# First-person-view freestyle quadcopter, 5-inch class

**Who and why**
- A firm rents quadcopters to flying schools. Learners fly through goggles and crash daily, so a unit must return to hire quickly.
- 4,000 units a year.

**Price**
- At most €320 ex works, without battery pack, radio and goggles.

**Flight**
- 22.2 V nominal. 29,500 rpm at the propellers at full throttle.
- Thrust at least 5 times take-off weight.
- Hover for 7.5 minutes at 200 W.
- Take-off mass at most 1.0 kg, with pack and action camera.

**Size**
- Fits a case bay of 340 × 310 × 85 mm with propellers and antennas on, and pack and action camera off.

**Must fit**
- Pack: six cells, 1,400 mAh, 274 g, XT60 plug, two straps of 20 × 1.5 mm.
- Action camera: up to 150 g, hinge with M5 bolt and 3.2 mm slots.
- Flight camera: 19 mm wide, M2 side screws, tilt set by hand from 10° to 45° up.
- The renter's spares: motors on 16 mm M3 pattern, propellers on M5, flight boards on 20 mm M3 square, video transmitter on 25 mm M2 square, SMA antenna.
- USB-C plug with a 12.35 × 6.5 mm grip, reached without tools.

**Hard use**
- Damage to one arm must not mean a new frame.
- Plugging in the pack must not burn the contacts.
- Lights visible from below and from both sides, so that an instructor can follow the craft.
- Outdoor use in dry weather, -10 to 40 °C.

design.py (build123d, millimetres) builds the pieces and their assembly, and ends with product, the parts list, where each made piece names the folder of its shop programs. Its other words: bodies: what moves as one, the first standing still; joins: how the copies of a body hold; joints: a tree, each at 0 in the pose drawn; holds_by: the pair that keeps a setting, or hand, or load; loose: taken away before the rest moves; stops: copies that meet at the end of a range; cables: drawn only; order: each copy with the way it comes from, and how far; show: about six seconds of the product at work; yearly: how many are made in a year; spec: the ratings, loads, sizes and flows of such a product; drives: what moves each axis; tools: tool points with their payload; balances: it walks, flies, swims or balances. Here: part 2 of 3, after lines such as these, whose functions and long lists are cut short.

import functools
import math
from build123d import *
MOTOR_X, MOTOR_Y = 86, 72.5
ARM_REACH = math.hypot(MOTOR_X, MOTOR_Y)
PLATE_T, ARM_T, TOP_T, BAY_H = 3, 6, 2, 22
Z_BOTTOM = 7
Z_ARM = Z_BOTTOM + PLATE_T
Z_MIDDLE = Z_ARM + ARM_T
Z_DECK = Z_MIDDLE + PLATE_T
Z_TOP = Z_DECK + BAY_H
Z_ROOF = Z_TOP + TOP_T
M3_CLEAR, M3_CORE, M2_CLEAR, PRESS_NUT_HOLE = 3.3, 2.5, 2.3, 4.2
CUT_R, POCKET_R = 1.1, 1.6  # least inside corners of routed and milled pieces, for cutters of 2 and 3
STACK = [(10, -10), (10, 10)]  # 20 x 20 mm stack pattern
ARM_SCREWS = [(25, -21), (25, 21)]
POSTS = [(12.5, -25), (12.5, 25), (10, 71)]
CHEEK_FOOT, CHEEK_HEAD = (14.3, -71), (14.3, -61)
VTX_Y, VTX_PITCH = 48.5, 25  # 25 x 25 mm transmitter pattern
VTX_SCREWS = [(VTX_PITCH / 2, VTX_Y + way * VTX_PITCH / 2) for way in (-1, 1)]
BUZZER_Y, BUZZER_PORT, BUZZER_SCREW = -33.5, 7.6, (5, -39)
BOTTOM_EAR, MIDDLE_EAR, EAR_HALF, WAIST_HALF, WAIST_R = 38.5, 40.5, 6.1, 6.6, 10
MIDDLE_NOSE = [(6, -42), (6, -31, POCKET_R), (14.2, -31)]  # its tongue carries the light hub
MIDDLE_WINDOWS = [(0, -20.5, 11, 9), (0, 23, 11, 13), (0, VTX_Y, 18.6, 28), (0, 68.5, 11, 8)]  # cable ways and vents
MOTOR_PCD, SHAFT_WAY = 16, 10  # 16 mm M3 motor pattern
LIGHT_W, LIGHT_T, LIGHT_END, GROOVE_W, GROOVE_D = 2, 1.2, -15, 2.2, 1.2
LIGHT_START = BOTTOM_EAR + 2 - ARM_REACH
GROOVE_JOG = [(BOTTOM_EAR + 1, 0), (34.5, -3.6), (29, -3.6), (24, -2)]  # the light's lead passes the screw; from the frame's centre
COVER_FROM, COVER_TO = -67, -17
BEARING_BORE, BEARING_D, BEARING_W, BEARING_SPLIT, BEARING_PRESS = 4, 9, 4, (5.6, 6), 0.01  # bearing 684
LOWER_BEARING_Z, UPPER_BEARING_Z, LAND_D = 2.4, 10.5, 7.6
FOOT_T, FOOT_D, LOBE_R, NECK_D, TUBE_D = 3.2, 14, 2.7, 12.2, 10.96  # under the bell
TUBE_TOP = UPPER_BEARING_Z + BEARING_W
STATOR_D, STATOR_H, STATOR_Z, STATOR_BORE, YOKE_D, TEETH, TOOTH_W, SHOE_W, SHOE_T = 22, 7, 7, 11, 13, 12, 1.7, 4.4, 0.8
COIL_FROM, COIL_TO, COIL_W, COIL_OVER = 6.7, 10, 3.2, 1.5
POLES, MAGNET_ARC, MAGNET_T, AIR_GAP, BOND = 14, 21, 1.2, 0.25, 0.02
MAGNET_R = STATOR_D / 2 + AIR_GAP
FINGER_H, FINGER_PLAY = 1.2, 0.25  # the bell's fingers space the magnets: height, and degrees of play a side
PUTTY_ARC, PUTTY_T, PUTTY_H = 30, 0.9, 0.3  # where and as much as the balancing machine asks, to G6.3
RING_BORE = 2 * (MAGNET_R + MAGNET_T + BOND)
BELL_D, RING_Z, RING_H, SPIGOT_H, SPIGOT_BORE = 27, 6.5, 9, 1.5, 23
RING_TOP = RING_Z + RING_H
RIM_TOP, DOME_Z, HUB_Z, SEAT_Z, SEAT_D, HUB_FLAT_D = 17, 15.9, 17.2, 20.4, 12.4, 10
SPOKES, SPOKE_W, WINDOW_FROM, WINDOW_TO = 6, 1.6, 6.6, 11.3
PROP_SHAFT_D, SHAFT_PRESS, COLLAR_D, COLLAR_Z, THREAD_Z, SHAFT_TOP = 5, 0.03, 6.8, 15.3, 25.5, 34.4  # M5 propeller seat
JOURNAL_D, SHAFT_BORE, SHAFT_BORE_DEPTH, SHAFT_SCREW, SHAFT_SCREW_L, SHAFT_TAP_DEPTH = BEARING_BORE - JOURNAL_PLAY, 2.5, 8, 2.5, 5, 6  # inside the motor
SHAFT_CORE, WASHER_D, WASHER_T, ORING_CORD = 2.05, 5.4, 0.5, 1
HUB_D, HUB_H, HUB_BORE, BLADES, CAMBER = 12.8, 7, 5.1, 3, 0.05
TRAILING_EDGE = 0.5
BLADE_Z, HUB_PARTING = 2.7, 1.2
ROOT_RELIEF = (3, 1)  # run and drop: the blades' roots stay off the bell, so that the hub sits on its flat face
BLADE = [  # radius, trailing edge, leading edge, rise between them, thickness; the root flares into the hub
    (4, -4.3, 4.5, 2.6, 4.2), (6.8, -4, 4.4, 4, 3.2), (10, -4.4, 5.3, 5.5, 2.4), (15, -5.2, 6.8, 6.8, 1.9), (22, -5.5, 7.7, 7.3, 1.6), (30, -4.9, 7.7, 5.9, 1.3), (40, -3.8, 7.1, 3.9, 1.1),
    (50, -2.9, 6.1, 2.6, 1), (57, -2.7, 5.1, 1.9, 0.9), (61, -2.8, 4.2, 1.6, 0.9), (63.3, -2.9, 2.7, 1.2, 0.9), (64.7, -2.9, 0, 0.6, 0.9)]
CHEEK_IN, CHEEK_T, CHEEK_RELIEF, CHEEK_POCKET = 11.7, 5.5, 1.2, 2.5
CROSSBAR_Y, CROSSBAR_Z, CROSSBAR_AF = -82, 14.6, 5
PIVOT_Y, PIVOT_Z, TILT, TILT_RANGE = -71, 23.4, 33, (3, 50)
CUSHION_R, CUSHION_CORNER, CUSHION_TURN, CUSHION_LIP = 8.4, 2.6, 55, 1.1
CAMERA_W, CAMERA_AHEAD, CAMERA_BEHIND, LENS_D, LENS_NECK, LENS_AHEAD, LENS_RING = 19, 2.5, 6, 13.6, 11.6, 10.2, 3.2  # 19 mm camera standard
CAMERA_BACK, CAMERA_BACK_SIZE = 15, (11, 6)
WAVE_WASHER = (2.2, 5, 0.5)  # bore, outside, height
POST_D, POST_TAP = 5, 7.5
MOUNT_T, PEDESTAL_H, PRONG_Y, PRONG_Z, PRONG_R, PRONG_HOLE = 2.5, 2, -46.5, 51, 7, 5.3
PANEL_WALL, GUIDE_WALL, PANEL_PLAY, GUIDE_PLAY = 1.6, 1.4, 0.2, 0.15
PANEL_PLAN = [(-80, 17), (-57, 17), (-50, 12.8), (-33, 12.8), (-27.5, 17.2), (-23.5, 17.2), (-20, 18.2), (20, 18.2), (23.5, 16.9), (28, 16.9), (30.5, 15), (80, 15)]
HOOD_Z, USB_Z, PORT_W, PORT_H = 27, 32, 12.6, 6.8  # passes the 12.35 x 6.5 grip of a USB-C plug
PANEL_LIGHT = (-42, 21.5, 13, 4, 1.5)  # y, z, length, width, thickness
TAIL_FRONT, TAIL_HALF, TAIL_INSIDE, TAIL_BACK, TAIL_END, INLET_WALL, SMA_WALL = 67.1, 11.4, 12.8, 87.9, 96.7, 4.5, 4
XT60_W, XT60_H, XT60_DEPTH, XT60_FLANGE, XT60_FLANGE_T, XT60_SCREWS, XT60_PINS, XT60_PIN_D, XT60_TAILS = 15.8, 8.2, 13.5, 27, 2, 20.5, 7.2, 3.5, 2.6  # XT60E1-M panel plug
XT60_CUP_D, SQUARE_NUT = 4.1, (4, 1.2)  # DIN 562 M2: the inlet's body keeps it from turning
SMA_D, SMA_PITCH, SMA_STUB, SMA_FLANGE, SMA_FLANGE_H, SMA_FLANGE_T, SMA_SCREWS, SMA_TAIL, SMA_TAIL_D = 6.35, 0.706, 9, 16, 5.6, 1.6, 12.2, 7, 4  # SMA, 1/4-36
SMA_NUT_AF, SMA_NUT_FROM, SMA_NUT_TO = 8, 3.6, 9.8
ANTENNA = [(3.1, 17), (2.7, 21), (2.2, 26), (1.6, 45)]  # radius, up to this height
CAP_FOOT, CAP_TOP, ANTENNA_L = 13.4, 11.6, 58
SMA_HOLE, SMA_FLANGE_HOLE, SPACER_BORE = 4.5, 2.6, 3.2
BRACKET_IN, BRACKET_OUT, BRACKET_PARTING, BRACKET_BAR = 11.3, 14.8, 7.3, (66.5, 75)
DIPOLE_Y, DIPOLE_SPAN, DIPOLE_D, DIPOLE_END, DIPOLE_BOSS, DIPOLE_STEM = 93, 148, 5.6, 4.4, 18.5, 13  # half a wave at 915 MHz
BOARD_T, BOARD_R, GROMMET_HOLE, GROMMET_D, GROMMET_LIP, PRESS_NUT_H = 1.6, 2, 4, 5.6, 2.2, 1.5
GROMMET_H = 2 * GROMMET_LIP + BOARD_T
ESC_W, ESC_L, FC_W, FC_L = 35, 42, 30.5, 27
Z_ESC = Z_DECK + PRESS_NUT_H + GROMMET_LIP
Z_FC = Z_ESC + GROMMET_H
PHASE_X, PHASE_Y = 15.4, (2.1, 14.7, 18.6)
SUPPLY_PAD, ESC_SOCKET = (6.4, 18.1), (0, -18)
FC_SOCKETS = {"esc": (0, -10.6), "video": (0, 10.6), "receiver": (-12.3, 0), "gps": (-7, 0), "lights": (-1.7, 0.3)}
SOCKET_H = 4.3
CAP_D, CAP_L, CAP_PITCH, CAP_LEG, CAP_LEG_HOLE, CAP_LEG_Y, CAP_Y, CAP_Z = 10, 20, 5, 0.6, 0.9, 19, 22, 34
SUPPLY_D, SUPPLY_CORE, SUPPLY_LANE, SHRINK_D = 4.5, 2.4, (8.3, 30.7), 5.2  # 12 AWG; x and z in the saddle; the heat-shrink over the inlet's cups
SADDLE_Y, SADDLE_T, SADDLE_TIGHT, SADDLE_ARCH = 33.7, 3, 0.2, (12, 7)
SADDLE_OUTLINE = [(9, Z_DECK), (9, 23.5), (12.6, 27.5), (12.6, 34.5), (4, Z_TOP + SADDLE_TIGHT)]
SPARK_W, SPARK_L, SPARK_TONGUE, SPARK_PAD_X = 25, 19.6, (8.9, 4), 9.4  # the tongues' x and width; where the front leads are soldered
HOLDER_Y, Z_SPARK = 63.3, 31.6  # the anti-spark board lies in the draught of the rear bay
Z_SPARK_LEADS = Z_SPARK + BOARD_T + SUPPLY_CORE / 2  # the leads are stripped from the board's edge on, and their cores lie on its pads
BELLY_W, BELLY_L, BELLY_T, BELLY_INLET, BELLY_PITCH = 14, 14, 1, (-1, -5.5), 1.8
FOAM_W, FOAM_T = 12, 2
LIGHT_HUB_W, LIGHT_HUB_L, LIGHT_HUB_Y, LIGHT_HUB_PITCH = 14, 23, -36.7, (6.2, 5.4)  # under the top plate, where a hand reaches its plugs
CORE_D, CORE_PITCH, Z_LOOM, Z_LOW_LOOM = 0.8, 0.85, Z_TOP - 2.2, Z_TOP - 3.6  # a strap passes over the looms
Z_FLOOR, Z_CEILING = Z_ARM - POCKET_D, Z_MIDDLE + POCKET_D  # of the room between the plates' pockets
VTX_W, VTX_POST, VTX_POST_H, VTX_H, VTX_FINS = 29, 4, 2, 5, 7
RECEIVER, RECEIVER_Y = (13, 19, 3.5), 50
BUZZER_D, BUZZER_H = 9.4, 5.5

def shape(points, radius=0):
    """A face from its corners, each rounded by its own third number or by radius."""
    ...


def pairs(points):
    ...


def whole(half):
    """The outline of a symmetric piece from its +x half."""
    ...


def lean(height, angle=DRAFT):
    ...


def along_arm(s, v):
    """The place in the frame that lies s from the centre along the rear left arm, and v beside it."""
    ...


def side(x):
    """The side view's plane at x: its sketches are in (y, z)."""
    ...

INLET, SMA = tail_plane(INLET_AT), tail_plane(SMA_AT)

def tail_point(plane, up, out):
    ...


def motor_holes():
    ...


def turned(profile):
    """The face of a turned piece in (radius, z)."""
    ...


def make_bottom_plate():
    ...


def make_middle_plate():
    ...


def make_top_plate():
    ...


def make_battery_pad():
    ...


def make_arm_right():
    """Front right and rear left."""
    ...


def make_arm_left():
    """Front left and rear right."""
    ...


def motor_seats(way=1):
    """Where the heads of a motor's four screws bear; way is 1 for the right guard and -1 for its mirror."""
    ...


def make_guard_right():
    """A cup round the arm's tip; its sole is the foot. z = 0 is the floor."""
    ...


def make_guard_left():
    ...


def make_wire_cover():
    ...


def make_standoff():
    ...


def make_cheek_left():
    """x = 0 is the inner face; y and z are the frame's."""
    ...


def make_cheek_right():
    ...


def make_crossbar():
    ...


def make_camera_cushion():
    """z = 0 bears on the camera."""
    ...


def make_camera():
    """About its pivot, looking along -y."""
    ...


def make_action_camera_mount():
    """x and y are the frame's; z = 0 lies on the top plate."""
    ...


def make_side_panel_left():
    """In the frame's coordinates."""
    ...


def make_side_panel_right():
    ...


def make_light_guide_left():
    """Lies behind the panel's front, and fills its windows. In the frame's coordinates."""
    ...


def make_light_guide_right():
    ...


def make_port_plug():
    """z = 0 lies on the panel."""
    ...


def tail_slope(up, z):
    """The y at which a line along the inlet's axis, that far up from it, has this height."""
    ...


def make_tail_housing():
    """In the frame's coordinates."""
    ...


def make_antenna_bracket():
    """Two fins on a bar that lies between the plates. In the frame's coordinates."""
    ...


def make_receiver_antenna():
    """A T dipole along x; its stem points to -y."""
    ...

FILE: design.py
def make_xt60():
    """z = 0 is the back of its flange."""
    keyed = lambda w, h, cut: shape([(-w / 2, -h / 2), (w / 2 - cut, -h / 2), (w / 2, cut - h / 2), (w / 2, h / 2 - cut), (w / 2 - cut, h / 2), (-w / 2, h / 2)], 0.4)
    with BuildPart() as plug:
        with BuildSketch():
            RectangleRounded(XT60_FLANGE, XT60_H + 0.4, 3.5)
        extrude(amount=XT60_FLANGE_T)
        with BuildSketch():
            RectangleRounded(XT60_W, XT60_H, 0.5)
        extrude(amount=-XT60_DEPTH)
        with BuildSketch(Plane.XY.offset(XT60_FLANGE_T)):
            add(keyed(XT60_W - 1.4, XT60_H - 1.4, 2))
        extrude(amount=-8, mode=Mode.SUBTRACT)
        with GridLocations(XT60_PINS, 1, 2, 1):
            Cylinder(XT60_PIN_D / 2, XT60_DEPTH, align=(Align.CENTER, Align.CENTER, Align.MAX), mode=Mode.SUBTRACT)
        with GridLocations(XT60_SCREWS, 1, 2, 1):
            Hole(M2_CLEAR / 2)
    return plug.part


def make_xt60_pin():
    """z = 0 as on its housing."""
    with BuildPart() as pin:
        with Locations((0, 0, 1)):
            Cylinder(XT60_PIN_D / 2, XT60_DEPTH + XT60_TAILS + 1, align=(Align.CENTER, Align.CENTER, Align.MAX))
        fillet(pin.edges().sort_by(Axis.Z)[-1], 1)
        with Locations((0, 0, 1)):
            Box(0.5, XT60_PIN_D, 10, mode=Mode.SUBTRACT)
        with Locations((0, 0, -XT60_DEPTH)):
            Cylinder(XT60_CUP_D / 2, XT60_TAILS, align=(Align.CENTER, Align.CENTER, Align.MAX))
    return pin.part


def make_sma_socket():
    """z = 0 is the back of its flange."""
    with BuildPart() as socket:
        with BuildSketch():
            SlotOverall(SMA_FLANGE, SMA_FLANGE_H)
        extrude(amount=SMA_FLANGE_T)
        Cylinder(SMA_D / 2, SMA_STUB, align=(Align.CENTER, Align.CENTER, Align.MIN))
        Cylinder(SMA_TAIL_D / 2, SMA_TAIL, align=(Align.CENTER, Align.CENTER, Align.MAX))
        with GridLocations(SMA_SCREWS, 1, 2, 1):
            Hole(SMA_FLANGE_HOLE / 2)
    return socket.part


def make_antenna_nut():
    with BuildPart() as nut:
        with BuildSketch(Plane.XY.offset(SMA_NUT_FROM)):
            RegularPolygon(SMA_NUT_AF / 2, 6, major_radius=False)
        extrude(amount=SMA_NUT_TO - SMA_NUT_FROM)
        Cylinder(SMA_D / 2, 2 * SMA_STUB, mode=Mode.SUBTRACT)
    return nut.part


def make_video_antenna():
    profile, z = [(0, SMA_NUT_TO)], SMA_NUT_TO
    for radius, top in ANTENNA:
        profile, z = profile + [(radius, z), (radius, top)], top
    with BuildPart() as antenna:
        add(turned(profile + [(CAP_FOOT / 2, z, 1), (CAP_TOP / 2, ANTENNA_L, 1), (0, ANTENNA_L)]))
        revolve(axis=Axis.Z)
    return antenna.part


# ================= Motor =================
def base_profile():
    foot, bore, land, lower_top = MOTOR_PCD / 2 + LOBE_R, (BEARING_D - BEARING_PRESS) / 2, LAND_D / 2, LOWER_BEARING_Z + BEARING_W
    outside = [(foot, 0), (foot, FOOT_T), (FOOT_D / 2, FOOT_T), (NECK_D / 2, FOOT_T + 1.4), (NECK_D / 2, STATOR_Z), (TUBE_D / 2, STATOR_Z),
               (TUBE_D / 2, TUBE_TOP - 0.3), (TUBE_D / 2 - 0.3, TUBE_TOP)]
    inside = [(bore + 0.3, TUBE_TOP), (bore, TUBE_TOP - 0.3), (bore, UPPER_BEARING_Z), (land, UPPER_BEARING_Z), (land, lower_top), (bore, lower_top), (bore, 0.5), (bore + 0.5, 0)]
    return outside + inside


def foot_outline():
    """Four lobes for the motor screws; the leads leave between two of them."""
    reach, half = MOTOR_PCD / 2 + LOBE_R - 0.1, LOBE_R - 0.1
    lobe = [(reach, -half, half - 0.1), (reach, half, half - 0.1), (MOTOR_PCD / 2 - 1.5, half + 0.4, 2), (FOOT_D / 2 / math.sqrt(2), FOOT_D / 2 / math.sqrt(2), 2), (half + 0.4, MOTOR_PCD / 2 - 1.5, 2)]
    turn = lambda p, angle: (*tuple(Vector(p[:2]).rotate(Axis.Z, angle))[:2], p[2])
    return shape([turn(p, 45 + 90 * k) for k in range(4) for p in lobe])


def make_motor_base():
    with BuildPart() as base:
        add(turned(base_profile()))
        revolve(axis=Axis.Z)
        extrude(foot_outline(), amount=TUBE_TOP, mode=Mode.INTERSECT)
        with motor_holes():
            Hole(1.5, FOOT_T + 1.4)
    return base.part


def make_stator_core():
    """A coated stack of 0.2 mm laminations."""
    with BuildPart() as core:
        with BuildSketch():
            Circle(STATOR_D / 2)
            Circle(STATOR_D / 2 - SHOE_T, mode=Mode.SUBTRACT)
            with PolarLocations(STATOR_D / 2, TEETH, 180 / TEETH):
                Rectangle(4 * SHOE_T, math.pi * STATOR_D / TEETH - SHOE_W, mode=Mode.SUBTRACT)
            with PolarLocations(YOKE_D / 2 - 0.5, TEETH):
                Rectangle((STATOR_D - YOKE_D) / 2, TOOTH_W, align=(Align.MIN, Align.CENTER))
            Circle(YOKE_D / 2)
            Circle(STATOR_BORE / 2, mode=Mode.SUBTRACT)
        extrude(amount=STATOR_H)
    return core.part


def make_winding():
    """Twelve coils, linked under the stack."""
    with BuildPart() as winding:
        for k in range(TEETH):
            with BuildSketch(Plane(Rot(Z=k * 360 / TEETH) * side(COIL_FROM).location)), Locations((0, STATOR_H / 2)):
                RectangleRounded(COIL_W, STATOR_H + 2 * COIL_OVER, 1.4)
                Rectangle(TOOTH_W, STATOR_H, mode=Mode.SUBTRACT)
            extrude(amount=COIL_TO - COIL_FROM)
        with BuildSketch(Plane.XY.offset(-COIL_OVER / 2)):
            Circle(COIL_FROM + 0.8)
            Circle(COIL_FROM - 0.2, mode=Mode.SUBTRACT)
        extrude(amount=-1)
    return winding.part


def bell_profile():
    bore, rim, spigot, low = PROP_SHAFT_D / 2, BELL_D / 2, RING_BORE / 2 - BOND, RING_TOP - SPIGOT_H - FINGER_H
    outside = [(bore, SEAT_Z), (SEAT_D / 2, SEAT_Z), (SEAT_D / 2 + 0.4, SEAT_Z - 0.6), (spigot, RIM_TOP + 0.2), (rim, RIM_TOP - 0.4), (rim, RING_TOP), (spigot, RING_TOP),
               (spigot, low + 0.3), (spigot - 0.3, low)]
    inside = [(SPIGOT_BORE / 2, low), (SPIGOT_BORE / 2, DOME_Z), (HUB_FLAT_D / 2, HUB_Z), (bore + 0.3, HUB_Z), (bore, HUB_Z + 0.3)]
    return outside + inside


def bell_window():
    with BuildSketch() as window:
        Circle(WINDOW_TO)
        Circle(WINDOW_FROM, mode=Mode.SUBTRACT)
        with PolarLocations(0, SPOKES, 180 / SPOKES):
            Rectangle(BELL_D, SPOKE_W, align=(Align.MIN, Align.CENTER), mode=Mode.SUBTRACT)
        fillet(window.vertices(), CUT_R)
    return window.sketch


def magnet_seat():
    """The first of the notches between the bell's fingers."""
    rays = [Vector(1, 0).rotate(Axis.Z, angle) for angle in (-FINGER_PLAY, MAGNET_ARC + FINGER_PLAY)]
    return shape([tuple(ray * radius)[:2] for ray, radius in zip(rays + rays[::-1], [STATOR_D / 2 - 2] * 2 + [BELL_D / 2 + 2] * 2)])


def make_bell():
    with BuildPart() as bell:
        add(turned(bell_profile()))
        revolve(axis=Axis.Z)
        extrude(bell_window(), amount=SEAT_Z, dir=(0, 0, 1), mode=Mode.SUBTRACT)
        with BuildSketch(), PolarLocations(0, POLES):
            add(magnet_seat())
        extrude(amount=RING_TOP - SPIGOT_H, mode=Mode.SUBTRACT)
    return bell.part


def make_flux_ring():
    with BuildPart() as ring:
        with BuildSketch():
            Circle(BELL_D / 2)
            Circle(RING_BORE / 2, mode=Mode.SUBTRACT)
        extrude(amount=RING_H)
        chamfer(ring.edges().filter_by(GeomType.CIRCLE), 0.2)
    return ring.part


def make_magnet():
    with BuildPart() as magnet:
        with BuildSketch(Plane.XZ), Locations((MAGNET_R, 0)):
            Rectangle(MAGNET_T, STATOR_H, align=Align.MIN)
        revolve(axis=Axis.Z, revolution_arc=MAGNET_ARC)
    return magnet.part


def make_putty():
    """A dab in the flux ring's mouth, under the magnets."""
    with BuildPart() as putty:
        with BuildSketch(Plane.XZ), Locations((RING_BORE / 2 - PUTTY_T, 0)):
            Rectangle(PUTTY_T, PUTTY_H, align=Align.MIN)
        revolve(axis=Axis.Z, revolution_arc=PUTTY_ARC)
    return putty.part


def shaft_profile():
    journal, seat, stud = JOURNAL_D / 2, (PROP_SHAFT_D + SHAFT_PRESS) / 2, PROP_SHAFT_D / 2
    return [(0, LOWER_BEARING_Z), (journal - 0.3, LOWER_BEARING_Z), (journal, LOWER_BEARING_Z + 0.3), (journal, COLLAR_Z), (COLLAR_D / 2, COLLAR_Z), (COLLAR_D / 2, HUB_Z),
            (seat, HUB_Z), (seat, SEAT_Z - 0.4), (stud, SEAT_Z - 0.1), (stud, SHAFT_TOP - 0.5), (stud - 0.5, SHAFT_TOP), (0, SHAFT_TOP)]


def make_motor_shaft():
    with BuildPart() as shaft:
        add(turned(shaft_profile()))
        revolve(axis=Axis.Z)
        with Locations((0, 0, SHAFT_TOP)):
            Hole(SHAFT_BORE / 2, SHAFT_BORE_DEPTH)
        with Locations((0, 0, LOWER_BEARING_Z)):
            Hole(SHAFT_SCREW / 2, SHAFT_TAP_DEPTH)
            Hole(SHAFT_CORE / 2, SHAFT_TAP_DEPTH + 1.5)
    return shaft.part


def blade_line(row, t):
    """The camber line of a blade section: (y, z) at t from the trailing edge (0) to the leading edge (1)."""
    _, trailing, leading, rise, _ = row
    return trailing + t * (leading - trailing), BLADE_Z + rise * (t - 0.5) + 4 * CAMBER * (leading - trailing) * t * (1 - t)


def blade_section(row):
    thickness = [(0, 0), (0.08, 0.75), (0.4, 1), (0.72, 1), (0.9, 0.75), (0.975, 0.1)]  # share of the full thickness over the trailing edge's
    radius, trailing, leading, rise, full = row
    edge = TRAILING_EDGE / math.cos(math.atan(rise / (leading - trailing) + 4 * CAMBER))
    skin = lambda way: [(radius, blade_line(row, t)[0], blade_line(row, t)[1] + way * (edge + share * (full - edge)) / 2) for t, share in thickness]
    points = skin(1) + [(radius, *blade_line(row, 1))] + skin(-1)[::-1]
    steps = [t for t, _ in thickness[:-1]] + [0.99, 1.05]
    return Face(Wire([Edge.make_spline(points, parameters=steps + [2 * steps[-1] - s for s in steps[-2::-1]]), Edge.make_line(points[-1], points[0])]))


@functools.cache
def make_propeller_ccw():
    with BuildPart() as blade:
        loft([blade_section(row) for row in BLADE])
    with BuildPart() as propeller:
        bore, rim = HUB_BORE / 2, HUB_D / 2
        add(turned([(bore, 0), (rim - lean(HUB_PARTING), 0), (rim, HUB_PARTING), (rim - lean(HUB_H - HUB_PARTING, 0.6), HUB_H), (bore + lean(HUB_H, 0.6), HUB_H)]))
        revolve(axis=Axis.Z)
        with PolarLocations(0, BLADES):
            add(blade.part)
        seat, (run_out, drop) = rim - lean(HUB_PARTING), ROOT_RELIEF
        Cone(seat + run_out, seat, drop, align=(Align.CENTER, Align.CENTER, Align.MAX), mode=Mode.SUBTRACT)
    return propeller.part


def make_propeller_cw():
    return mirror(make_propeller_ccw(), Plane.XZ)


# ================= Electronics =================
def make_stack_board(width, length):
    with BuildPart() as board:
        with BuildSketch():
            RectangleRounded(width, length, BOARD_R)
        extrude(amount=BOARD_T)
        with Locations(*pairs(STACK)):
            Hole(GROMMET_HOLE / 2)
    return board.part


def make_speed_controller():
    with BuildPart() as board:
        add(make_stack_board(ESC_W, ESC_L))
        with Locations(*pairs([(CAP_PITCH / 2, CAP_LEG_Y)])):
            Hole(CAP_LEG_HOLE / 2)
    return board.part


def make_flight_controller():
    return make_stack_board(FC_W, FC_L)


def make_anti_spark_board():
    """Its two tongues, from y = 0 on, go into the holder."""
    x, width = SPARK_TONGUE
    with BuildPart() as board:
        with BuildSketch() as outline:
            Rectangle(SPARK_W, SPARK_L, align=(Align.CENTER, Align.MAX))
            with Locations(*pairs([(x, 0)])):
                Rectangle(width, SADDLE_T, align=(Align.CENTER, Align.MIN))
            fillet(outline.vertices(), 0.5)
        extrude(amount=BOARD_T)
    return board.part


def light_hub_sockets():
    """From the rear, a pair each: front arms, rear arms, belly light and feed, side panels."""
    return [[(way * LIGHT_HUB_PITCH[0] / 2, (1.5 - row) * LIGHT_HUB_PITCH[1]) for way in (1, -1)] for row in range(4)]


def make_light_hub():
    with BuildPart() as board:
        with BuildSketch():
            RectangleRounded(LIGHT_HUB_W, LIGHT_HUB_L, 1)
        extrude(amount=BELLY_T)
    return board.part


def make_belly_light():
    with BuildPart() as board:
        with BuildSketch():
            RectangleRounded(BELLY_W, BELLY_L, 1)
        extrude(amount=BELLY_T)
    return board.part


def make_foam_pad():
    with BuildPart() as pad:
        with BuildSketch():
            RectangleRounded(FOAM_W, FOAM_W, 1)
        extrude(amount=FOAM_T)
    return pad.part


def make_grommet():
    with BuildPart() as grommet:
        lip, waist = GROMMET_D / 2, GROMMET_HOLE / 2
        add(turned([(1.5, 0), (lip, 0, 0.5), (lip, GROMMET_LIP), (waist, GROMMET_LIP), (waist, GROMMET_H - GROMMET_LIP), (lip, GROMMET_H - GROMMET_LIP), (lip, GROMMET_H, 0.5), (1.5, GROMMET_H)]))
        revolve(axis=Axis.Z)
    return grommet.part


def make_capacitor():
    """Lies along y, with its legs bent down into the speed controller. In the frame's coordinates."""
    with BuildPart() as capacitor:
        with BuildSketch(Plane.XZ.offset(-CAP_Y)), Locations((0, CAP_Z)):
            Circle(CAP_D / 2)
        extrude(amount=-CAP_L)
        fillet(capacitor.edges().filter_by(GeomType.CIRCLE), 0.6)
        for x in (-CAP_PITCH / 2, CAP_PITCH / 2):
            with BuildLine():
                FilletPolyline((x, CAP_LEG_Y, Z_ESC - 0.8), (x, CAP_LEG_Y, CAP_Z), (x, CAP_Y + 1, CAP_Z), radius=1.5)
            with BuildSketch(Plane.XY.offset(Z_ESC - 0.8)), Locations((x, CAP_LEG_Y)):
                Circle(CAP_LEG / 2)
            sweep()
    return capacitor.part


def saddle_blank():
    """Stands squeezed between the plates; small leads pass under its arch. Its x and y are the frame's x and z."""
    with BuildPart() as blank:
        with BuildSketch():
            add(shape(whole(SADDLE_OUTLINE), 0.5))
            with Locations((0, Z_DECK)):
                RectangleRounded(SADDLE_ARCH[0], 2 * SADDLE_ARCH[1], 2, mode=Mode.SUBTRACT)
        extrude(amount=SADDLE_T)
    return blank.part


def make_capacitor_saddle():
    """Grips the capacitor, and both supply leads, which are pressed in from above."""
    x, z = SUPPLY_LANE
    with BuildPart() as saddle:
        add(saddle_blank())
        with Locations((0, CAP_Z)):
            Hole(CAP_D / 2 - SADDLE_TIGHT)
        with BuildSketch(), Locations(*pairs([(x, z - SUPPLY_D / 2 - 0.8)])):
            SlotOverall(BAY_H, SUPPLY_D - SADDLE_TIGHT, rotation=90, align=(Align.MIN, Align.CENTER))
        extrude(amount=SADDLE_T, mode=Mode.SUBTRACT)
    return saddle.part


def make_board_holder():
    """Grips the anti-spark board's tongues and the inlet's two leads."""
    x, width = SPARK_TONGUE
    with BuildPart() as holder:
        add(saddle_blank())
        with Locations(*pairs([(XT60_PINS / 2, Z_SPARK_LEADS)])):
            Hole((SUPPLY_D - SADDLE_TIGHT) / 2)
        with BuildSketch(), Locations(*pairs([(x, Z_SPARK + BOARD_T / 2)])):
            Rectangle(width, BOARD_T - SADDLE_TIGHT)
        extrude(amount=SADDLE_T, mode=Mode.SUBTRACT)
    return holder.part


def make_video_transmitter():
    with BuildPart() as vtx:
        with BuildSketch(Plane.XY.offset(VTX_POST_H)):
            RectangleRounded(VTX_W, VTX_W, VTX_POST / 2)
            with GridLocations(1, VTX_W, 1, 2):
                Rectangle(13, 4, mode=Mode.SUBTRACT)
        extrude(amount=VTX_H + 1.5)
        with Locations((0, 0, VTX_POST_H + VTX_H + 1.5)), GridLocations(2.8, 1, VTX_FINS, 1):
            Box(1.4, VTX_W, 3, mode=Mode.SUBTRACT)
        with GridLocations(VTX_PITCH, VTX_PITCH, 2, 2):
            Cylinder(VTX_POST / 2, VTX_POST_H, align=(Align.CENTER, Align.CENTER, Align.MIN))
            Hole(1, 4.5)
    return vtx.part


def make_buzzer():
    """Sounds through the bottom plate; z = 0 lies on it."""
    x, y = BUZZER_SCREW[0], BUZZER_SCREW[1] - BUZZER_Y
    with BuildPart() as buzzer:
        with BuildSketch(), Locations((0, y)):
            SlotCenterToCenter(2 * x, 4.4)
        extrude(amount=BUZZER_H)
        Cylinder(BUZZER_D / 2, BUZZER_H, align=(Align.CENTER, Align.CENTER, Align.MIN))
        Hole(1, 1)
        with Locations(*pairs([(x, y)])):
            Hole(1)
    return buzzer.part


def make_block(length, width, height):
    """Receiver and light strips."""
    with BuildPart() as block:
        with BuildSketch():
            RectangleRounded(length, width, 0.9)
        extrude(amount=height)
    return block.part


# ================= Standard parts =================
def make_screw(d, length, head_d, head_h, key, crown):
    with BuildPart() as screw:
        add(turned([(0, -length), (d * 0.38, -length), (d / 2, d * 0.12 - length), (d / 2, 0), (head_d / 2, 0), (head_d / 2, head_h * 0.2),
                    ((head_d + crown) / 4 + (head_d - crown) * 0.1, head_h * 0.72), (crown / 2, head_h), (0, head_h)]))
        revolve(axis=Axis.Z)
        with BuildSketch(Plane.XY.offset(head_h)):
            RegularPolygon(key / 2, 6, major_radius=False)
        extrude(amount=-head_h * 0.65, mode=Mode.SUBTRACT)
    return screw.part


def make_m3(length):
    return make_screw(3, length, 5.7, 1.65, 2, 2.6)


def make_ring(bore, outside, width):
    with BuildPart() as ring:
        with BuildSketch():
            Circle(outside / 2)
            Circle(bore / 2, mode=Mode.SUBTRACT)
        extrude(amount=width)
    return ring.part


def make_lock_nut(d, flats, hex_h, height):
    with BuildPart() as nut:
        with BuildSketch():
            RegularPolygon(flats / 2, 6, major_radius=False)
        extrude(amount=height)
        add(turned([(d / 2, 0), (flats / 2, 0), (flats * 0.58, d / 10), (flats * 0.58, hex_h - d / 10), (flats * 0.47, hex_h), (flats * 0.47, height, d / 7), (d / 2, height)]))
        revolve(axis=Axis.Z, mode=Mode.INTERSECT)
    return nut.part


def make_square_nut():
    with BuildPart() as nut:
        Box(SQUARE_NUT[0], *SQUARE_NUT, align=(Align.CENTER, Align.CENTER, Align.MIN))
        Hole(1)
    return nut.part


def make_press_nut():
    with BuildPart() as nut:
        add(turned([(1.5, -0.9), (PRESS_NUT_HOLE / 2, -0.9), (PRESS_NUT_HOLE / 2, 0), (3.15, 0), (3.15, PRESS_NUT_H), (1.5, PRESS_NUT_H)]))
        revolve(axis=Axis.Z)
    return nut.part


def make_o_ring():
    with BuildPart() as ring:
        Torus((BEARING_BORE + ORING_CORD) / 2, ORING_CORD / 2)
    return ring.part


# ================= Places =================
CORNERS = [  # name, side, end, sense from above, a blade's direction as it stands
    ("front left", 1, -1, 1, 90.5), ("rear left", 1, 1, -1, 107.5), ("rear right", -1, 1, 1, 91), ("front right", -1, -1, -1, 29.5)]

def tip(corner, z=0):
    """The motor's axis, with x outward along the arm."""
    _, sx, sy, _, _ = corner
    return Location((sx * MOTOR_X, sy * MOTOR_Y, z), math.degrees(math.atan2(sy * MOTOR_Y, sx * MOTOR_X)))


def rotor(corner, z=0):
    _, sx, sy, _, blade = corner
    return Location((sx * MOTOR_X, sy * MOTOR_Y, Z_MIDDLE + z), blade)


def down(points, z):
    """Screws that go in from above."""
    return [Location((x, y, z)) for x, y in pairs(points)]


def up(points, z):
    """Screws that go in from below."""
    return [Location((x, y, z), (180, 0, 0)) for x, y in pairs(points)]


def inward(x, y, z):
    """Screws that go in from both sides."""
    return [Location((way * x, y, z), (0, way * 90, 0)) for way in (1, -1)]


def across(plane, pitch, z=0):
    return [plane.location * Pos(way * pitch / 2, 0, z) for way in (-1, 1)]


LEFT, RIGHT = CORNERS[0::2], CORNERS[1::2]
CAMERA = Location((0, PIVOT_Y, PIVOT_Z), (-TILT, 0, 0))
DIPOLE = Location((0, DIPOLE_Y, BRACKET_PARTING), (-18, 0, 0))
BELLY = Location((0, 0, Z_CEILING - FOAM_T), (0, 180, 0))
CUSHION_FACE = CHEEK_IN + CHEEK_T - CHEEK_POCKET
PANEL_LIGHT_X = PANEL_PLAN[2][1] - PANEL_WALL - GUIDE_WALL

if __name__ == "__main__":
    arm_left, arm_right, guard_left, guard_right = make_arm_left(), make_arm_right(), make_guard_left(), make_guard_right()
    cover, standoff, cushion, plug, grommet = make_wire_cover(), make_standoff(), make_camera_cushion(), make_port_plug(), make_grommet()
    base, core, winding, bell, ring, magnet, shaft = make_motor_base(), make_stator_core(), make_winding(), make_bell(), make_flux_ring(), make_magnet(), make_motor_shaft()
    ccw, cw, o_ring, washer = make_propeller_ccw(), make_propeller_cw(), make_o_ring(), make_ring(SHAFT_SCREW + 0.1, WASHER_D, WASHER_T)
    outer_ring, inner_ring = make_ring(BEARING_SPLIT[1], BEARING_D, BEARING_W), make_ring(BEARING_BORE, BEARING_SPLIT[0], BEARING_W)
    m3x8, m3x10, m3x14, m3x18, m3x30 = (make_m3(length) for length in (8, 10, 14, 18, 30))
    pan6, pan8, pan10 = (make_screw(2, length, 4, 1.6, 1.3, 2.4) for length in (6, 8, 10))
    m2x8, shaft_screw = make_screw(2, 8, 3.8, 2, 1.5, 3.5), make_screw(SHAFT_SCREW, SHAFT_SCREW_L, 4.7, 1.4, 1.5, 2)
    prop_nut, stack_nut, press_nut, tail_nut, pin = make_lock_nut(5, 8, 4.7, 6.2), make_lock_nut(3, 5.5, 2.4, 4), make_press_nut(), make_lock_nut(2, 4, 1.6, 2.2), make_xt60_pin()
    wave_washer, spacer, square_nut, putty, foam = make_ring(*WAVE_WASHER), make_ring(SPACER_BORE, POST_D, ARM_T), make_square_nut(), make_putty(), make_foam_pad()
    arm_light, panel_light = make_block(LIGHT_END - LIGHT_START, LIGHT_W, LIGHT_T), make_block(*PANEL_LIGHT[2:])
    assembly = Compound(children=[
        Location((0, 0, Z_BOTTOM)) * make_bottom_plate(),  # Bottom plate-1
        Location((0, 0, Z_MIDDLE)) * make_middle_plate(),  # Middle plate-1
        Location((0, 0, Z_TOP)) * make_top_plate(),  # Top plate-1
        Location((0, 0, Z_ROOF)) * make_battery_pad(),  # Battery pad-1
        *[tip(c, Z_ARM) * arm_left for c in LEFT],  # Arm left
        *[tip(c, Z_ARM) * arm_right for c in RIGHT],  # Arm right
        *[tip(c) * guard_left for c in LEFT],  # Motor guard left
        *[tip(c) * guard_right for c in RIGHT],  # Motor guard right
        *[tip(c, Z_MIDDLE) * Pos(COVER_FROM) * cover for c in CORNERS],  # Wire cover
        *[tip(c, Z_ARM + GROOVE_D - LIGHT_T) * Pos((LIGHT_START + LIGHT_END) / 2) * arm_light for c in CORNERS],  # Arm light
        *[place * standoff for place in down(POSTS, Z_DECK)],  # Standoff
        *[place * press_nut for place in down(STACK + ARM_SCREWS, Z_DECK)],  # Press nut
        *[place * m3x30 for place in up(STACK, Z_BOTTOM)],  # Stack screw
        *[place * m3x14 for place in up(ARM_SCREWS, Z_BOTTOM)],  # Arm screw
        *[place * m3x18 for place in up(POSTS, Z_BOTTOM)],  # Standoff screw
        *[place * m3x8 for place in down(POSTS[1:], Z_ROOF) + down([CHEEK_HEAD], Z_ROOF + MOUNT_T)],  # Top screw
        *[place * m3x10 for place in down(POSTS[:1], Z_ROOF + MOUNT_T)],  # Mount screw
        Location((CHEEK_IN, 0, 0)) * make_cheek_left(),  # Cheek left-1
        Location((-CHEEK_IN, 0, 0)) * make_cheek_right(),  # Cheek right-1
        Location((-CHEEK_IN, CROSSBAR_Y, CROSSBAR_Z)) * side(0).location * make_crossbar(),  # Crossbar-1
        *[place * m3x8 for place in up([CHEEK_FOOT], Z_BOTTOM)],  # Cheek screw
        *[place * m3x10 for place in inward(CHEEK_IN + CHEEK_T, CROSSBAR_Y, CROSSBAR_Z)],  # Crossbar screw
        Location((CAMERA_W / 2, PIVOT_Y, PIVOT_Z)) * side(0).location * cushion,  # Camera cushion-1
        Location((-CAMERA_W / 2, PIVOT_Y, PIVOT_Z)) * side(0).location * Rot(Z=CUSHION_TURN) * Rot(X=180) * Rot(Z=-CUSHION_TURN) * cushion,  # Camera cushion-2
        CAMERA * make_camera(),  # Camera-1
        *[place * wave_washer for place in inward(CUSHION_FACE, PIVOT_Y, PIVOT_Z)],  # Wave washer
        *[place * m2x8 for place in inward(CUSHION_FACE + WAVE_WASHER[2], PIVOT_Y, PIVOT_Z)],  # Camera screw
        Location((0, 0, Z_ROOF)) * make_action_camera_mount(),  # Action camera mount-1
        Location() * make_side_panel_left(),  # Side panel left-1
        Location() * make_side_panel_right(),  # Side panel right-1
        Location() * make_light_guide_left(),  # Light guide left-1
        Location() * make_light_guide_right(),  # Light guide right-1
        *[place * Rot(Y=180, Z=90) * panel_light for place in inward(PANEL_LIGHT_X, *PANEL_LIGHT[:2])],  # Panel light
        *[place * Rot(Z=turn) * plug for place, turn in zip(inward(PANEL_PLAN[6][1], 0, USB_Z), (90, -90))],  # Port plug
        Location() * make_tail_housing(),  # Tail housing-1
        Location() * make_antenna_bracket(),  # Antenna bracket-1
        *[place * spacer for place in down(POSTS[2:], Z_ARM)],  # Spacer
        DIPOLE * make_receiver_antenna(),  # Receiver antenna-1
        INLET.location * make_xt60(),  # Battery inlet-1
        *[place * pin for place in across(INLET, XT60_PINS)],  # Inlet pin
        SMA.location * make_sma_socket(),  # Antenna socket-1
        SMA.location * make_antenna_nut(),  # Antenna nut-1
        SMA.location * make_video_antenna(),  # Video antenna-1
        *[place * Rot(X=180) * square_nut for place in across(INLET, XT60_SCREWS, -INLET_WALL)],  # Inlet nut
        *[place * Rot(X=180) * Rot(Z=30) * tail_nut for place in across(SMA, SMA_SCREWS, -SMA_WALL)],  # Tail nut
        *[place * pan10 for place in across(INLET, XT60_SCREWS, XT60_FLANGE_T) + across(SMA, SMA_SCREWS, SMA_FLANGE_T)],  # Tail screw
        Location((0, HOLDER_Y, Z_SPARK)) * make_anti_spark_board(),  # Anti-spark board-1
        Location((0, HOLDER_Y + SADDLE_T, 0), (90, 0, 0)) * make_board_holder(),  # Board holder-1
        Location((0, 0, Z_ESC)) * make_speed_controller(),  # Speed controller-1
        Location() * make_capacitor(),  # Capacitor-1
        Location((0, SADDLE_Y, 0), (90, 0, 0)) * make_capacitor_saddle(),  # Capacitor saddle-1
        Location((0, 0, Z_FC)) * make_flight_controller(),  # Flight controller-1
        *[place * grommet for z in (Z_ESC, Z_FC) for place in down(STACK, z - GROMMET_LIP)],  # Grommet
        *[place * stack_nut for place in down(STACK, Z_FC + BOARD_T + GROMMET_LIP)],  # Stack nut
        Location((0, VTX_Y, Z_DECK)) * make_video_transmitter(),  # Video transmitter-1
        Location((0, BUZZER_Y, Z_ARM)) * make_buzzer(),  # Buzzer-1
        *[place * pan6 for place in up(VTX_SCREWS, Z_MIDDLE)],  # Unit screw
        *[place * pan8 for place in up([BUZZER_SCREW], Z_BOTTOM)],  # Buzzer screw
        Location((0, RECEIVER_Y, Z_FLOOR)) * make_block(*RECEIVER),  # Receiver-1
        Location((0, 0, Z_CEILING - FOAM_T)) * foam,  # Foam pad-1
        Location((0, MIDDLE_NOSE[0][1] + FOAM_W / 2, Z_DECK)) * foam,  # Foam pad-2
        Location((0, LIGHT_HUB_Y, Z_DECK + FOAM_T)) * make_light_hub(),  # Light hub-1
        BELLY * make_belly_light(),  # Belly light-1
        *[tip(c, Z_MIDDLE) * base for c in CORNERS],  # Motor base
        *[tip(c, Z_MIDDLE + STATOR_Z) * core for c in CORNERS],  # Stator
        *[tip(c, Z_MIDDLE + STATOR_Z) * winding for c in CORNERS],  # Stator winding
        *[tip(c, Z_MIDDLE + z) * outer_ring for c in CORNERS for z in (LOWER_BEARING_Z, UPPER_BEARING_Z)],  # Bearing outer ring
        *[tip(c, Z_MIDDLE + z) * inner_ring for c in CORNERS for z in (LOWER_BEARING_Z, UPPER_BEARING_Z)],  # Bearing inner ring
        *[tip(c) * seat * Rot(X=180) * m3x10 for c in CORNERS for seat in motor_seats(1 if c in RIGHT else -1)],  # Motor screw
        *[rotor(c) * bell for c in CORNERS],  # Rotor bell
        *[rotor(c, RING_Z) * ring for c in CORNERS],  # Rotor flux ring
        *[rotor(c, STATOR_Z) * Rot(Z=k * 360 / POLES) * magnet for c in CORNERS for k in range(0, POLES, 2)],  # Magnet north
        *[rotor(c, STATOR_Z) * Rot(Z=k * 360 / POLES) * magnet for c in CORNERS for k in range(1, POLES, 2)],  # Magnet south
        *[rotor(c, STATOR_Z - PUTTY_H) * putty for c in CORNERS],  # Balancing putty
        *[rotor(c) * shaft for c in CORNERS],  # Motor shaft
        *[rotor(c, (TUBE_TOP + COLLAR_Z) / 2) * o_ring for c in CORNERS],  # O-ring
        *[rotor(c, LOWER_BEARING_Z - WASHER_T) * washer for c in CORNERS],  # Shaft washer
        *[rotor(c, LOWER_BEARING_Z - WASHER_T) * Rot(X=180) * shaft_screw for c in CORNERS],  # Shaft screw with thread lock
        *[rotor(c, SEAT_Z) * ccw for c in LEFT],  # Propeller CCW
        *[rotor(c, SEAT_Z) * cw for c in RIGHT],  # Propeller CW
        *[rotor(c, SEAT_Z + HUB_H) * prop_nut for c in CORNERS],  # Propeller nut
    ])


# ================= Wiring =================
def lead(d, finish, corners, last_on="frame"):
    """A cable along a polyline, with each corner rounded as widely as its legs allow, but from no more than 6 d away."""
    points = [Vector(p) for p in corners]
    legs = [b - a for a, b in zip(points, points[1:])]
    room = [leg.length * (0.96 if k in (0, len(legs) - 1) else 0.48) for k, leg in enumerate(legs)]
    through = [(points[0], legs[0])]
    for k, corner in enumerate(points[1:-1]):
        back = min(room[k], room[k + 1], 6 * d)
        through += [(corner - legs[k].normalized() * back, legs[k]), (corner + legs[k + 1].normalized() * back, legs[k + 1])]
    through.append((points[-1], legs[-1]))
    through = [b for a, b in zip([None] + through, through[:-1]) if a is None or min((b[0] - a[0]).length, (b[0] - points[-1]).length) > d] + through[-1:]
    rows = [["frame", [round(v, 2) for v in p], [round(v, 3) for v in way.normalized()]] for p, way in through]
    rows[-1][0] = last_on
    return {"d": d, "finish": finish, "through": rows}


def at_corner(corner, points):
    """Points given for the rear left corner, mirrored to this one."""
    return [(corner[1] * x, corner[2] * y, z) for x, y, z in points]


def phase_leads(corner):
    d, pad_z, lane, cover_end = 1.8, Z_ESC + BOARD_T + 0.9, Z_MIDDLE + 0.95, ARM_REACH + COVER_FROM
    way = [(ARM_REACH - 8.5, Z_MIDDLE + STATOR_Z - COIL_OVER - 0.9), (ARM_REACH - 15, lane), (cover_end + 4.5, lane), (cover_end + 0.8, lane), (MIDDLE_EAR - 10, pad_z)]
    for v, detour, pad_y in zip((-1.85, 0, 1.85), ([(16.3, 11.5, pad_z)], [], []), PHASE_Y):
        yield lead(d, "black rubber", at_corner(corner, [(*along_arm(s, v), z) for s, z in way] + detour + [(PHASE_X, pad_y, pad_z)]))


def hub_pins(row, way):
    """The two ends of a plug in the light hub, plus first."""
    x, y = light_hub_sockets()[row][way < 0]
    return [(x + step, LIGHT_HUB_Y + y, Z_DECK + FOAM_T + BELLY_T + SOCKET_H) for step in (-0.5, 0.5)]


def arch(x, y, z, pin):
    """Up to z, across, and down into a plug."""
    return [(x, y, z), (*pin[:2], z), pin]


def arm_light_leads(corner):
    """Along the groove, through the arm's root, over the bottom plate's pocket and up the front window."""
    _, sx, sy, _, _ = corner
    row, z = int(sy > 0), Z_ARM + GROOVE_D / 2
    for colour, pin in zip(("red", "black"), hub_pins(row, sx)):
        outer = abs(pin[0]) > LIGHT_HUB_PITCH[0] / 2
        v, low, riser = sy * (0.5 - outer) * CORE_PITCH, Z_FLOOR + CORE_D / 2 + 0.1, MIDDLE_WINDOWS[0][1] + row - 2.5
        groove = [(*along_arm(s, jog + v), z) for s, jog in [(LIGHT_START + ARM_REACH, 0)] + GROOVE_JOG]
        if sy > 0:
            floor = [(15, 16 + v, low), (5.8, 16 + v, low + outer * CORE_PITCH), (5.8, -10, low + outer * CORE_PITCH), (abs(pin[0]), -15.5, low + 2)]
        else:
            floor = [(15, 16 + v, low), (abs(pin[0]), 16 + v, low)]
        yield lead(CORE_D, f"{colour} rubber", at_corner(corner, groove + floor) + [(pin[0], riser, floor[-1][2])] + arch(pin[0], riser, pin[2] + 3 + 1.5 * row, pin))


def supply_leads(way, finish):
    """Inlet to anti-spark board, with heat-shrink over the cup; and that board to the speed controller."""
    at_pin = lambda out: INLET.from_local_coords((-way * XT60_PINS / 2, 0, out))
    cup, pad_x, (lane_x, lane_z), z = at_pin(-XT60_DEPTH - XT60_TAILS), way * SUPPLY_PAD[0], SUPPLY_LANE, Z_ESC + BOARD_T + SUPPLY_D / 2
    front, saddle = (way * SPARK_PAD_X, HOLDER_Y - SPARK_L), Vector(way * lane_x, SADDLE_Y - SADDLE_T / 2, lane_z)
    knee = Vector(front[0], front[1] - 3, Z_SPARK_LEADS)
    yield lead(SHRINK_D, finish, [at_pin(-XT60_DEPTH), at_pin(-XT60_DEPTH - XT60_TAILS - 1.5)])
    yield lead(SUPPLY_D, finish, [cup, (cup.X, tail_slope(0, Z_SPARK_LEADS), Z_SPARK_LEADS), (cup.X, HOLDER_Y - 3, Z_SPARK_LEADS)])
    yield lead(SUPPLY_D, finish, [(front[0], front[1] + 3, Z_SPARK_LEADS), knee, knee + (saddle - knee) * 2.1, (pad_x, SUPPLY_PAD[1], z)])


def ribbon(colours, starts, corners, wide=8, pitch=CORE_PITCH, last_on="frame"):
    """Cores that leave their own pins or pads, and then run side by side in rows of wide."""
    wide = min(wide, len(starts))
    for k, (colour, start) in enumerate(zip(colours.split(), starts)):
        row, column = divmod(k, wide)
        shift = Vector(column - (wide - 1) / 2, row, row) * pitch
        yield lead(CORE_D, f"{colour} rubber", start + [Vector(corner) + shift for corner in corners], last_on)


def rising(socket, places, z):
    """Cores that rise to z from a socket of the flight controller; places: along the socket, from its middle."""
    x, y = FC_SOCKETS[socket]
    pins = [(x, y + place) if x else (place, y) for place in places]
    return [[(*pin, Z_FC + BOARD_T + SOCKET_H), (*pin, z)] for pin in pins]


def panel_light_leads(way):
    y, z, _, width, thick = PANEL_LIGHT
    for colour, pin, step in zip(("red", "black"), hub_pins(3, way), (0, 1)):
        start = (way * (PANEL_LIGHT_X - thick / 2), y - 1.5 * step, z + width / 2)
        yield lead(CORE_D, f"{colour} rubber", [start] + arch(*start[:2], pin[2] + 3 + (step == (way < 0)), pin))


def belly_light_leads():
    riser, z = MIDDLE_WINDOWS[0][1] - 3.5, Z_CEILING - FOAM_T - BELLY_T - CORE_D / 2
    for colour, pin, step in zip(("red", "black"), hub_pins(2, 1), (-0.5, 0.5)):
        x = step - BELLY_INLET[0]
        yield lead(CORE_D, f"{colour} rubber", [(step * BELLY_PITCH - BELLY_INLET[0], BELLY_INLET[1], z), (x, riser, z), (x, riser, pin[2] + 6), (x, pin[1] + 6, pin[2] + 6), (*pin[:2], pin[2] + 6), pin])


CAMERA_PLUG = [tuple((CAMERA * Pos(3, CAMERA_BACK + out, 1.5 + out / 2)).position) for out in (6, 0)]
CABLES = [
    *supply_leads(1, "red rubber"), *supply_leads(-1, "black rubber"),
    *[wire for c in CORNERS for wire in phase_leads(c)],
    *[wire for c in CORNERS for wire in arm_light_leads(c)],
    *ribbon("white white white white green yellow red black", rising("esc", [k - 3.5 for k in range(8)], Z_LOW_LOOM),
            [(*ESC_SOCKET, Z_LOW_LOOM), (*ESC_SOCKET, Z_ESC + BOARD_T + SOCKET_H)], pitch=1),
    *ribbon("white yellow black red", rising("video", (1, 2, 3, 4), Z_LOW_LOOM), [(0, 17, Z_LOW_LOOM), (0, 17, 27), (0, 28, 24), (0, VTX_Y - VTX_W / 2 + 2, 24)]),
    *ribbon("yellow black red", rising("video", (-4, -3, -2), Z_LOOM), [(3, 3, Z_LOOM), (3, CAMERA_PLUG[0][1], Z_LOOM), *CAMERA_PLUG], last_on="camera"),
    *ribbon("black red yellow white", rising("receiver", (-1.5, -2.5, 0.5, -0.5), Z_LOW_LOOM),
            [(-6, 5, Z_LOW_LOOM), (-5.5, 15.5, Z_LOW_LOOM), (-3.8, 15.5, 29), (-3.8, 21, 28), (-2.9, 25, 25), (-2.9, 25, Z_FLOOR + 1.3), (-2.9, RECEIVER_Y - RECEIVER[1] / 2, Z_FLOOR + 1.3)], wide=2),
    *ribbon("red black", rising("lights", (1.5, -0.5), Z_LOOM), [(-4.5, -7, Z_LOOM), *[(-LIGHT_HUB_PITCH[0] / 2, hub_pins(2, -1)[0][1], z) for z in (Z_LOOM, hub_pins(2, -1)[0][2])]], pitch=1),
    *ribbon("black red", rising("lights", (-1.5, 1.5), Z_LOOM - 1), [(1, -7, Z_LOOM), (-1, -22, Z_LOOM), (-1, -22, Z_ARM + 2), (-1, BUZZER_Y + BUZZER_D / 2, Z_ARM + 2)]),
    *belly_light_leads(), *panel_light_leads(1), *panel_light_leads(-1),
    lead(1.4, "black rubber", [(0, VTX_Y + VTX_W / 2 - 2, 23), (0, *tail_point(SMA, 0, -13.5)), (0, *tail_point(SMA, 0, -SMA_TAIL))]),
    lead(1.1, "black rubber", [(0, RECEIVER_Y + RECEIVER[1] / 2, Z_FLOOR + 2.5), (0, 66, 14.3), (0, 75, 13.6), (DIPOLE * Pos(0, -DIPOLE_STEM)).position]),
]


# ================= Product =================
def copies(name, *numbers):
    return [f"{name}-{n}" for n in numbers]


def run(name, first, count):
    return copies(name, *range(first, first + count))


def put(names, way=None, travel=0, **more):
    return {"put": names, **({"from": list(way), "travel": travel} if way else {}), **more}


def handed(name, n, hands=("left", "right")):
    return f"{name} {hands[1 - n % 2]}-{(n + 1) // 2}"


def propeller(n):
    return handed("Propeller", n, ("CCW", "CW"))


def magnets(n):
    return [copy for pole in ("north", "south") for copy in run(f"Magnet {pole}", POLES // 2 * (n - 1) + 1, POLES // 2)]


def rotor_copies(n):
    single = ("Rotor bell", "Rotor flux ring", "Motor shaft", "O-ring", "Shaft washer", "Shaft screw with thread lock", "Propeller nut", "Balancing putty")
    return [f"{name}-{n}" for name in single] + run("Bearing inner ring", 2 * n - 1, 2) + magnets(n) + [propeller(n)]


def motor_joins(n):
    return [[f"Stator-{n}", f"Motor base-{n}", "glue"], [f"Motor shaft-{n}", f"Rotor bell-{n}", "press"], [f"Rotor flux ring-{n}", f"Rotor bell-{n}", "glue"],
            *[[ring, f"Motor base-{n}", "press"] for ring in run("Bearing outer ring", 2 * n - 1, 2)],
            *[[copy, f"Rotor flux ring-{n}", "glue"] for copy in magnets(n) + [f"Balancing putty-{n}"]],
            [f"Wire cover-{n}", handed("Arm", n), "glue"], [f"Arm light-{n}", handed("Arm", n), "glue"]]


def motor_steps(n):
    bearing = lambda k: [f"Bearing outer ring-{k}", f"Bearing inner ring-{k}"]
    return [
        {"group": f"rotor {n}", "steps": [put([f"Rotor bell-{n}"]), put([f"Motor shaft-{n}"], DOWN, 25), put([f"Rotor flux ring-{n}"], DOWN, 20), put(magnets(n), DOWN, 15),
                                          put([f"Balancing putty-{n}"], in_place="poured"), put([f"O-ring-{n}"], DOWN, 16)]},
        {"group": f"motor {n}", "steps": [put([f"Motor base-{n}"]), put(bearing(2 * n - 1), DOWN, 10), put(bearing(2 * n), UP, 10), put([f"Stator-{n}", f"Stator winding-{n}"], UP, 15),
                                          put([f"@rotor {n}"], UP, 20), put([f"Shaft washer-{n}"], DOWN, 8), put([f"Shaft screw with thread lock-{n}"], DOWN, 12)]},
        put([handed("Motor guard", n)], DOWN, 12), put([f"@motor {n}"], UP, 15), put(run("Motor screw", 4 * n - 3, 4), DOWN, 22)]


def tapped(d, pitch, ends):
    return [{"male": False, "d": d, "pitch": pitch, "from": list(a), "to": list(b)} for a, b in ends]


def made(folder, material, finish):
    return {"folder": folder, "material": material, "finish": finish}


UP, DOWN, FORE, AFT, PORT, STARBOARD = (0, 0, 1), (0, 0, -1), (0, -1, 0), (0, 1, 0), (1, 0, 0), (-1, 0, 0)
OUT, IN = tuple(INLET.z_dir), tuple(-INLET.z_dir)
MOTORS = range(1, 5)
FRAME, BLACK, GREEN, ANODISED, SMOKED = "#454547 anodised", "#303032 plastic", "#10dc14 plastic", "#38383b anodised", "#707074 clear"
STATOR_UNIT = "wound stator 2207, 12 slots, 1800 rpm/V, 6S, 35 A"
INLET_UNIT, ANTENNA_UNIT = "XT60E1-M panel plug, 60 A", "5.8 GHz circular-polarised antenna with SMA plug"

product = {
    "name": "5-inch FPV freestyle quadcopter",
    "yearly": 4000,
    "pieces": {
        "Bottom plate": made("bottom_plate", "aluminium 7075-T6", FRAME),
        "Middle plate": made("middle_plate", "aluminium 7075-T6", FRAME),
        "Top plate": made("top_plate", "aluminium 7075-T6", "#555557 anodised"),
        "Arm left": made("arm_left", "aluminium 7075-T6", FRAME),
        "Arm right": made("arm_right", "aluminium 7075-T6", FRAME),
        "Battery pad": made("battery_pad", "rubber EPDM", "#3c3c3d rubber"),
        "Motor guard left": made("guard_left", "TPU", GREEN),
        "Motor guard right": made("guard_right", "TPU", GREEN),
        "Wire cover": made("wire_cover", "PC", "#858587 plastic"),
        "Standoff": made("standoff", "aluminium 6061-T6", ANODISED),
        "Cheek left": made("cheek_left", "aluminium 6061-T6", ANODISED),
        "Cheek right": made("cheek_right", "aluminium 6061-T6", ANODISED),
        "Crossbar": made("crossbar", "aluminium 6061-T6", ANODISED),
        "Camera cushion": made("camera_cushion", "TPU", BLACK),
        "Action camera mount": made("action_camera_mount", "TPU", BLACK),
        "Side panel left": made("side_panel_left", "PC", BLACK),
        "Side panel right": made("side_panel_right", "PC", BLACK),
        "Light guide left": made("light_guide_left", "PC", "white plastic"),
        "Light guide right": made("light_guide_right", "PC", "white plastic"),
        "Port plug": made("port_plug", "silicone", "black rubber"),
        "Tail housing": made("tail_housing", "TPU", "#3a3a3d plastic"),
        "Antenna bracket": made("antenna_bracket", "TPU", BLACK),
        "Capacitor saddle": made("capacitor_saddle", "TPU", BLACK),
        "Board holder": made("board_holder", "TPU", BLACK),
        "Motor base": made("motor_base", "aluminium 7075-T6", ANODISED),
        "Rotor bell": made("rotor_bell", "aluminium 7075-T6", ANODISED),
        "Rotor flux ring": made("flux_ring", "mild steel S235", "blackened steel"),
        "Motor shaft": made("motor_shaft", "stainless steel 420", "stainless steel"),
        "Propeller CCW": made("propeller_ccw", "PC", SMOKED),
        "Propeller CW": made("propeller_cw", "PC", SMOKED),
        "Speed controller": made("speed_controller", "FR4", "black plastic"),
        "Flight controller": made("flight_controller", "FR4", "black plastic"),
        "Anti-spark board": made("anti_spark_board", "FR4", "black plastic"),
        "Belly light": made("belly_light", "FR4", "white plastic"),
        "Light hub": made("light_hub", "FR4", "black plastic"),
        "Foam pad": made("foam_pad", "foam", "black foam"),
        "Grommet": {"bought": "M3 flight stack grommet", "material": "silicone", "finish": "#2a62c8 rubber", "grams": 0.1},
        "Stator": {"bought": STATOR_UNIT, "material": "steel", "finish": "#8d948d paint", "grams": 7.5},
        "Stator winding": {"bought": STATOR_UNIT, "material": "copper", "finish": "copper", "grams": 4.5},
        "Magnet north": {"bought": "arc magnet N52H 7 x 4.3 x 1.2, north pole inside", "material": "steel", "finish": "nickel", "grams": 0.27},
        "Magnet south": {"bought": "arc magnet N52H 7 x 4.3 x 1.2, south pole inside", "material": "steel", "finish": "nickel", "grams": 0.27},
        "Balancing putty": {"bought": "epoxy balancing putty", "material": "plastic", "finish": "#3a6ac8 plastic", "grams": 0.005},
        "Bearing outer ring": {"bought": "BEARING 684"},
        "Bearing inner ring": {"bought": "BEARING 684"},
        "O-ring": {"bought": "ORING 4x1"},
        "Shaft washer": {"bought": "shim washer 2.6 x 5.4 x 0.5", "material": "brass", "finish": "brass", "grams": 0.07},
        "Shaft screw with thread lock": {"bought": "ISO7380 M2.5x5"},
        "Propeller nut": {"bought": "ISO7040 M5", "finish": "blackened steel"},
        "Motor screw": {"bought": "ISO7380 M3x10", "finish": "blackened steel"},
        "Stack screw": {"bought": "ISO7380 M3x30", "finish": "blackened steel"},
        "Arm screw": {"bought": "ISO7380 M3x14", "finish": "blackened steel"},
        "Standoff screw": {"bought": "ISO7380 M3x18", "finish": "blackened steel"},
        "Top screw": {"bought": "ISO7380 M3x8", "finish": "blackened steel"},
        "Mount screw": {"bought": "ISO7380 M3x10", "finish": "blackened steel"},
        "Cheek screw": {"bought": "ISO7380 M3x8", "finish": "blackened steel"},
        "Crossbar screw": {"bought": "ISO7380 M3x10", "finish": "blackened steel"},
        "Camera screw": {"bought": "ISO4762 M2x8", "finish": "blackened steel"},
        "Wave washer": {"bought": "DIN137 M2", "finish": "blackened steel"},
        "Tail screw": {"bought": "ISO7045 M2x10"},
        "Unit screw": {"bought": "ISO7045 M2x6", "finish": "blackened steel"},
        "Buzzer screw": {"bought": "ISO7045 M2x8", "finish": "blackened steel"},
        "Press nut": {"bought": "CLINCH M3"},
        "Stack nut": {"bought": "ISO10511 M3"},
        "Tail nut": {"bought": "ISO10511 M2"},
        "Inlet nut": {"bought": "DIN 562 square nut M2, with thread lock", "material": "steel", "finish": "zinc steel", "grams": 0.12, "threads": tapped(2, 0.4, [((0, 0, 0), (0, 0, SQUARE_NUT[1]))])},
        "Spacer": {"bought": "round spacer 3.2 x 5 x 6", "material": "aluminium", "finish": ANODISED, "grams": 0.2},
        "Camera": {"bought": "FPV camera 19 x 19, 2.1 mm lens, 5 V 0.6 W", "material": "plastic", "finish": "#262628 plastic", "grams": 8,  # its threads are brass inserts
                   "threads": tapped(2, 0.4, [((way * CAMERA_W / 2, 0, 0), (way * (CAMERA_W / 2 - 3.6), 0, 0)) for way in (1, -1)])},
        "Video transmitter": {"bought": "video transmitter 5.8 GHz 1.6 W, 7 to 34 V, with heat sink", "material": "aluminium", "finish": "#2c2c2e paint", "grams": 16.5,
                              "threads": tapped(2, 0.4, [((x, y - VTX_Y, 0), (x, y - VTX_Y, 4.5)) for x, y in pairs(VTX_SCREWS)])},
        "Buzzer": {"bought": "buzzer module 5 V 0.15 W", "material": "plastic", "finish": "black plastic", "grams": 1.2,
                   "threads": tapped(2, 0.4, [((x, y - BUZZER_Y, 0), (x, y - BUZZER_Y, BUZZER_H)) for x, y in pairs([BUZZER_SCREW])])},
        "Receiver": {"bought": "radio receiver 868/915 MHz, 5 V 0.5 W", "material": "plastic", "finish": "black plastic", "grams": 1.2},
        "Receiver antenna": {"bought": "868/915 MHz T dipole antenna", "material": "rubber", "finish": "black rubber", "grams": 3.4},
        "Battery inlet": {"bought": INLET_UNIT, "material": "plastic", "finish": "#222228 plastic", "grams": 1.6},
        "Inlet pin": {"bought": INLET_UNIT, "material": "brass", "finish": "gold", "grams": 1.2},
        "Antenna socket": {"bought": "SMA socket with two-hole flange", "material": "brass", "finish": "gold", "grams": 2.8,
                           "threads": [{"male": True, "d": SMA_D, "pitch": SMA_PITCH, "from": [0, 0, SMA_STUB], "to": [0, 0, SMA_FLANGE_T + 1]}]},
        "Antenna nut": {"bought": ANTENNA_UNIT, "material": "brass", "finish": "brass", "grams": 1.8, "threads": tapped(SMA_D, SMA_PITCH, [((0, 0, SMA_NUT_FROM), (0, 0, SMA_STUB))])},
        "Video antenna": {"bought": ANTENNA_UNIT, "material": "plastic", "finish": "#38383a plastic", "grams": 3.5},
        "Capacitor": {"bought": "low-ESR electrolytic capacitor 680 uF 35 V, 10 x 20", "material": "aluminium", "finish": "#20242c plastic", "grams": 2.6},
        "Arm light": {"bought": "COB LED strip 2 mm, green, 5 V 0.3 W, with lead and SH plug", "material": "plastic", "finish": "#20f030 plastic", "grams": 0.2},
        "Panel light": {"bought": "COB LED strip 4 mm, 5 V 0.15 W, with lead and SH plug", "material": "plastic", "finish": "white plastic", "grams": 0.1},
    },
    "bodies": {"frame": [], **{f"{c[0]} rotor": rotor_copies(n) for n, c in zip(MOTORS, CORNERS)}, "camera": ["Camera-1", *copies("Camera screw", 1, 2)],
               "port plug": ["Port plug-1"]},
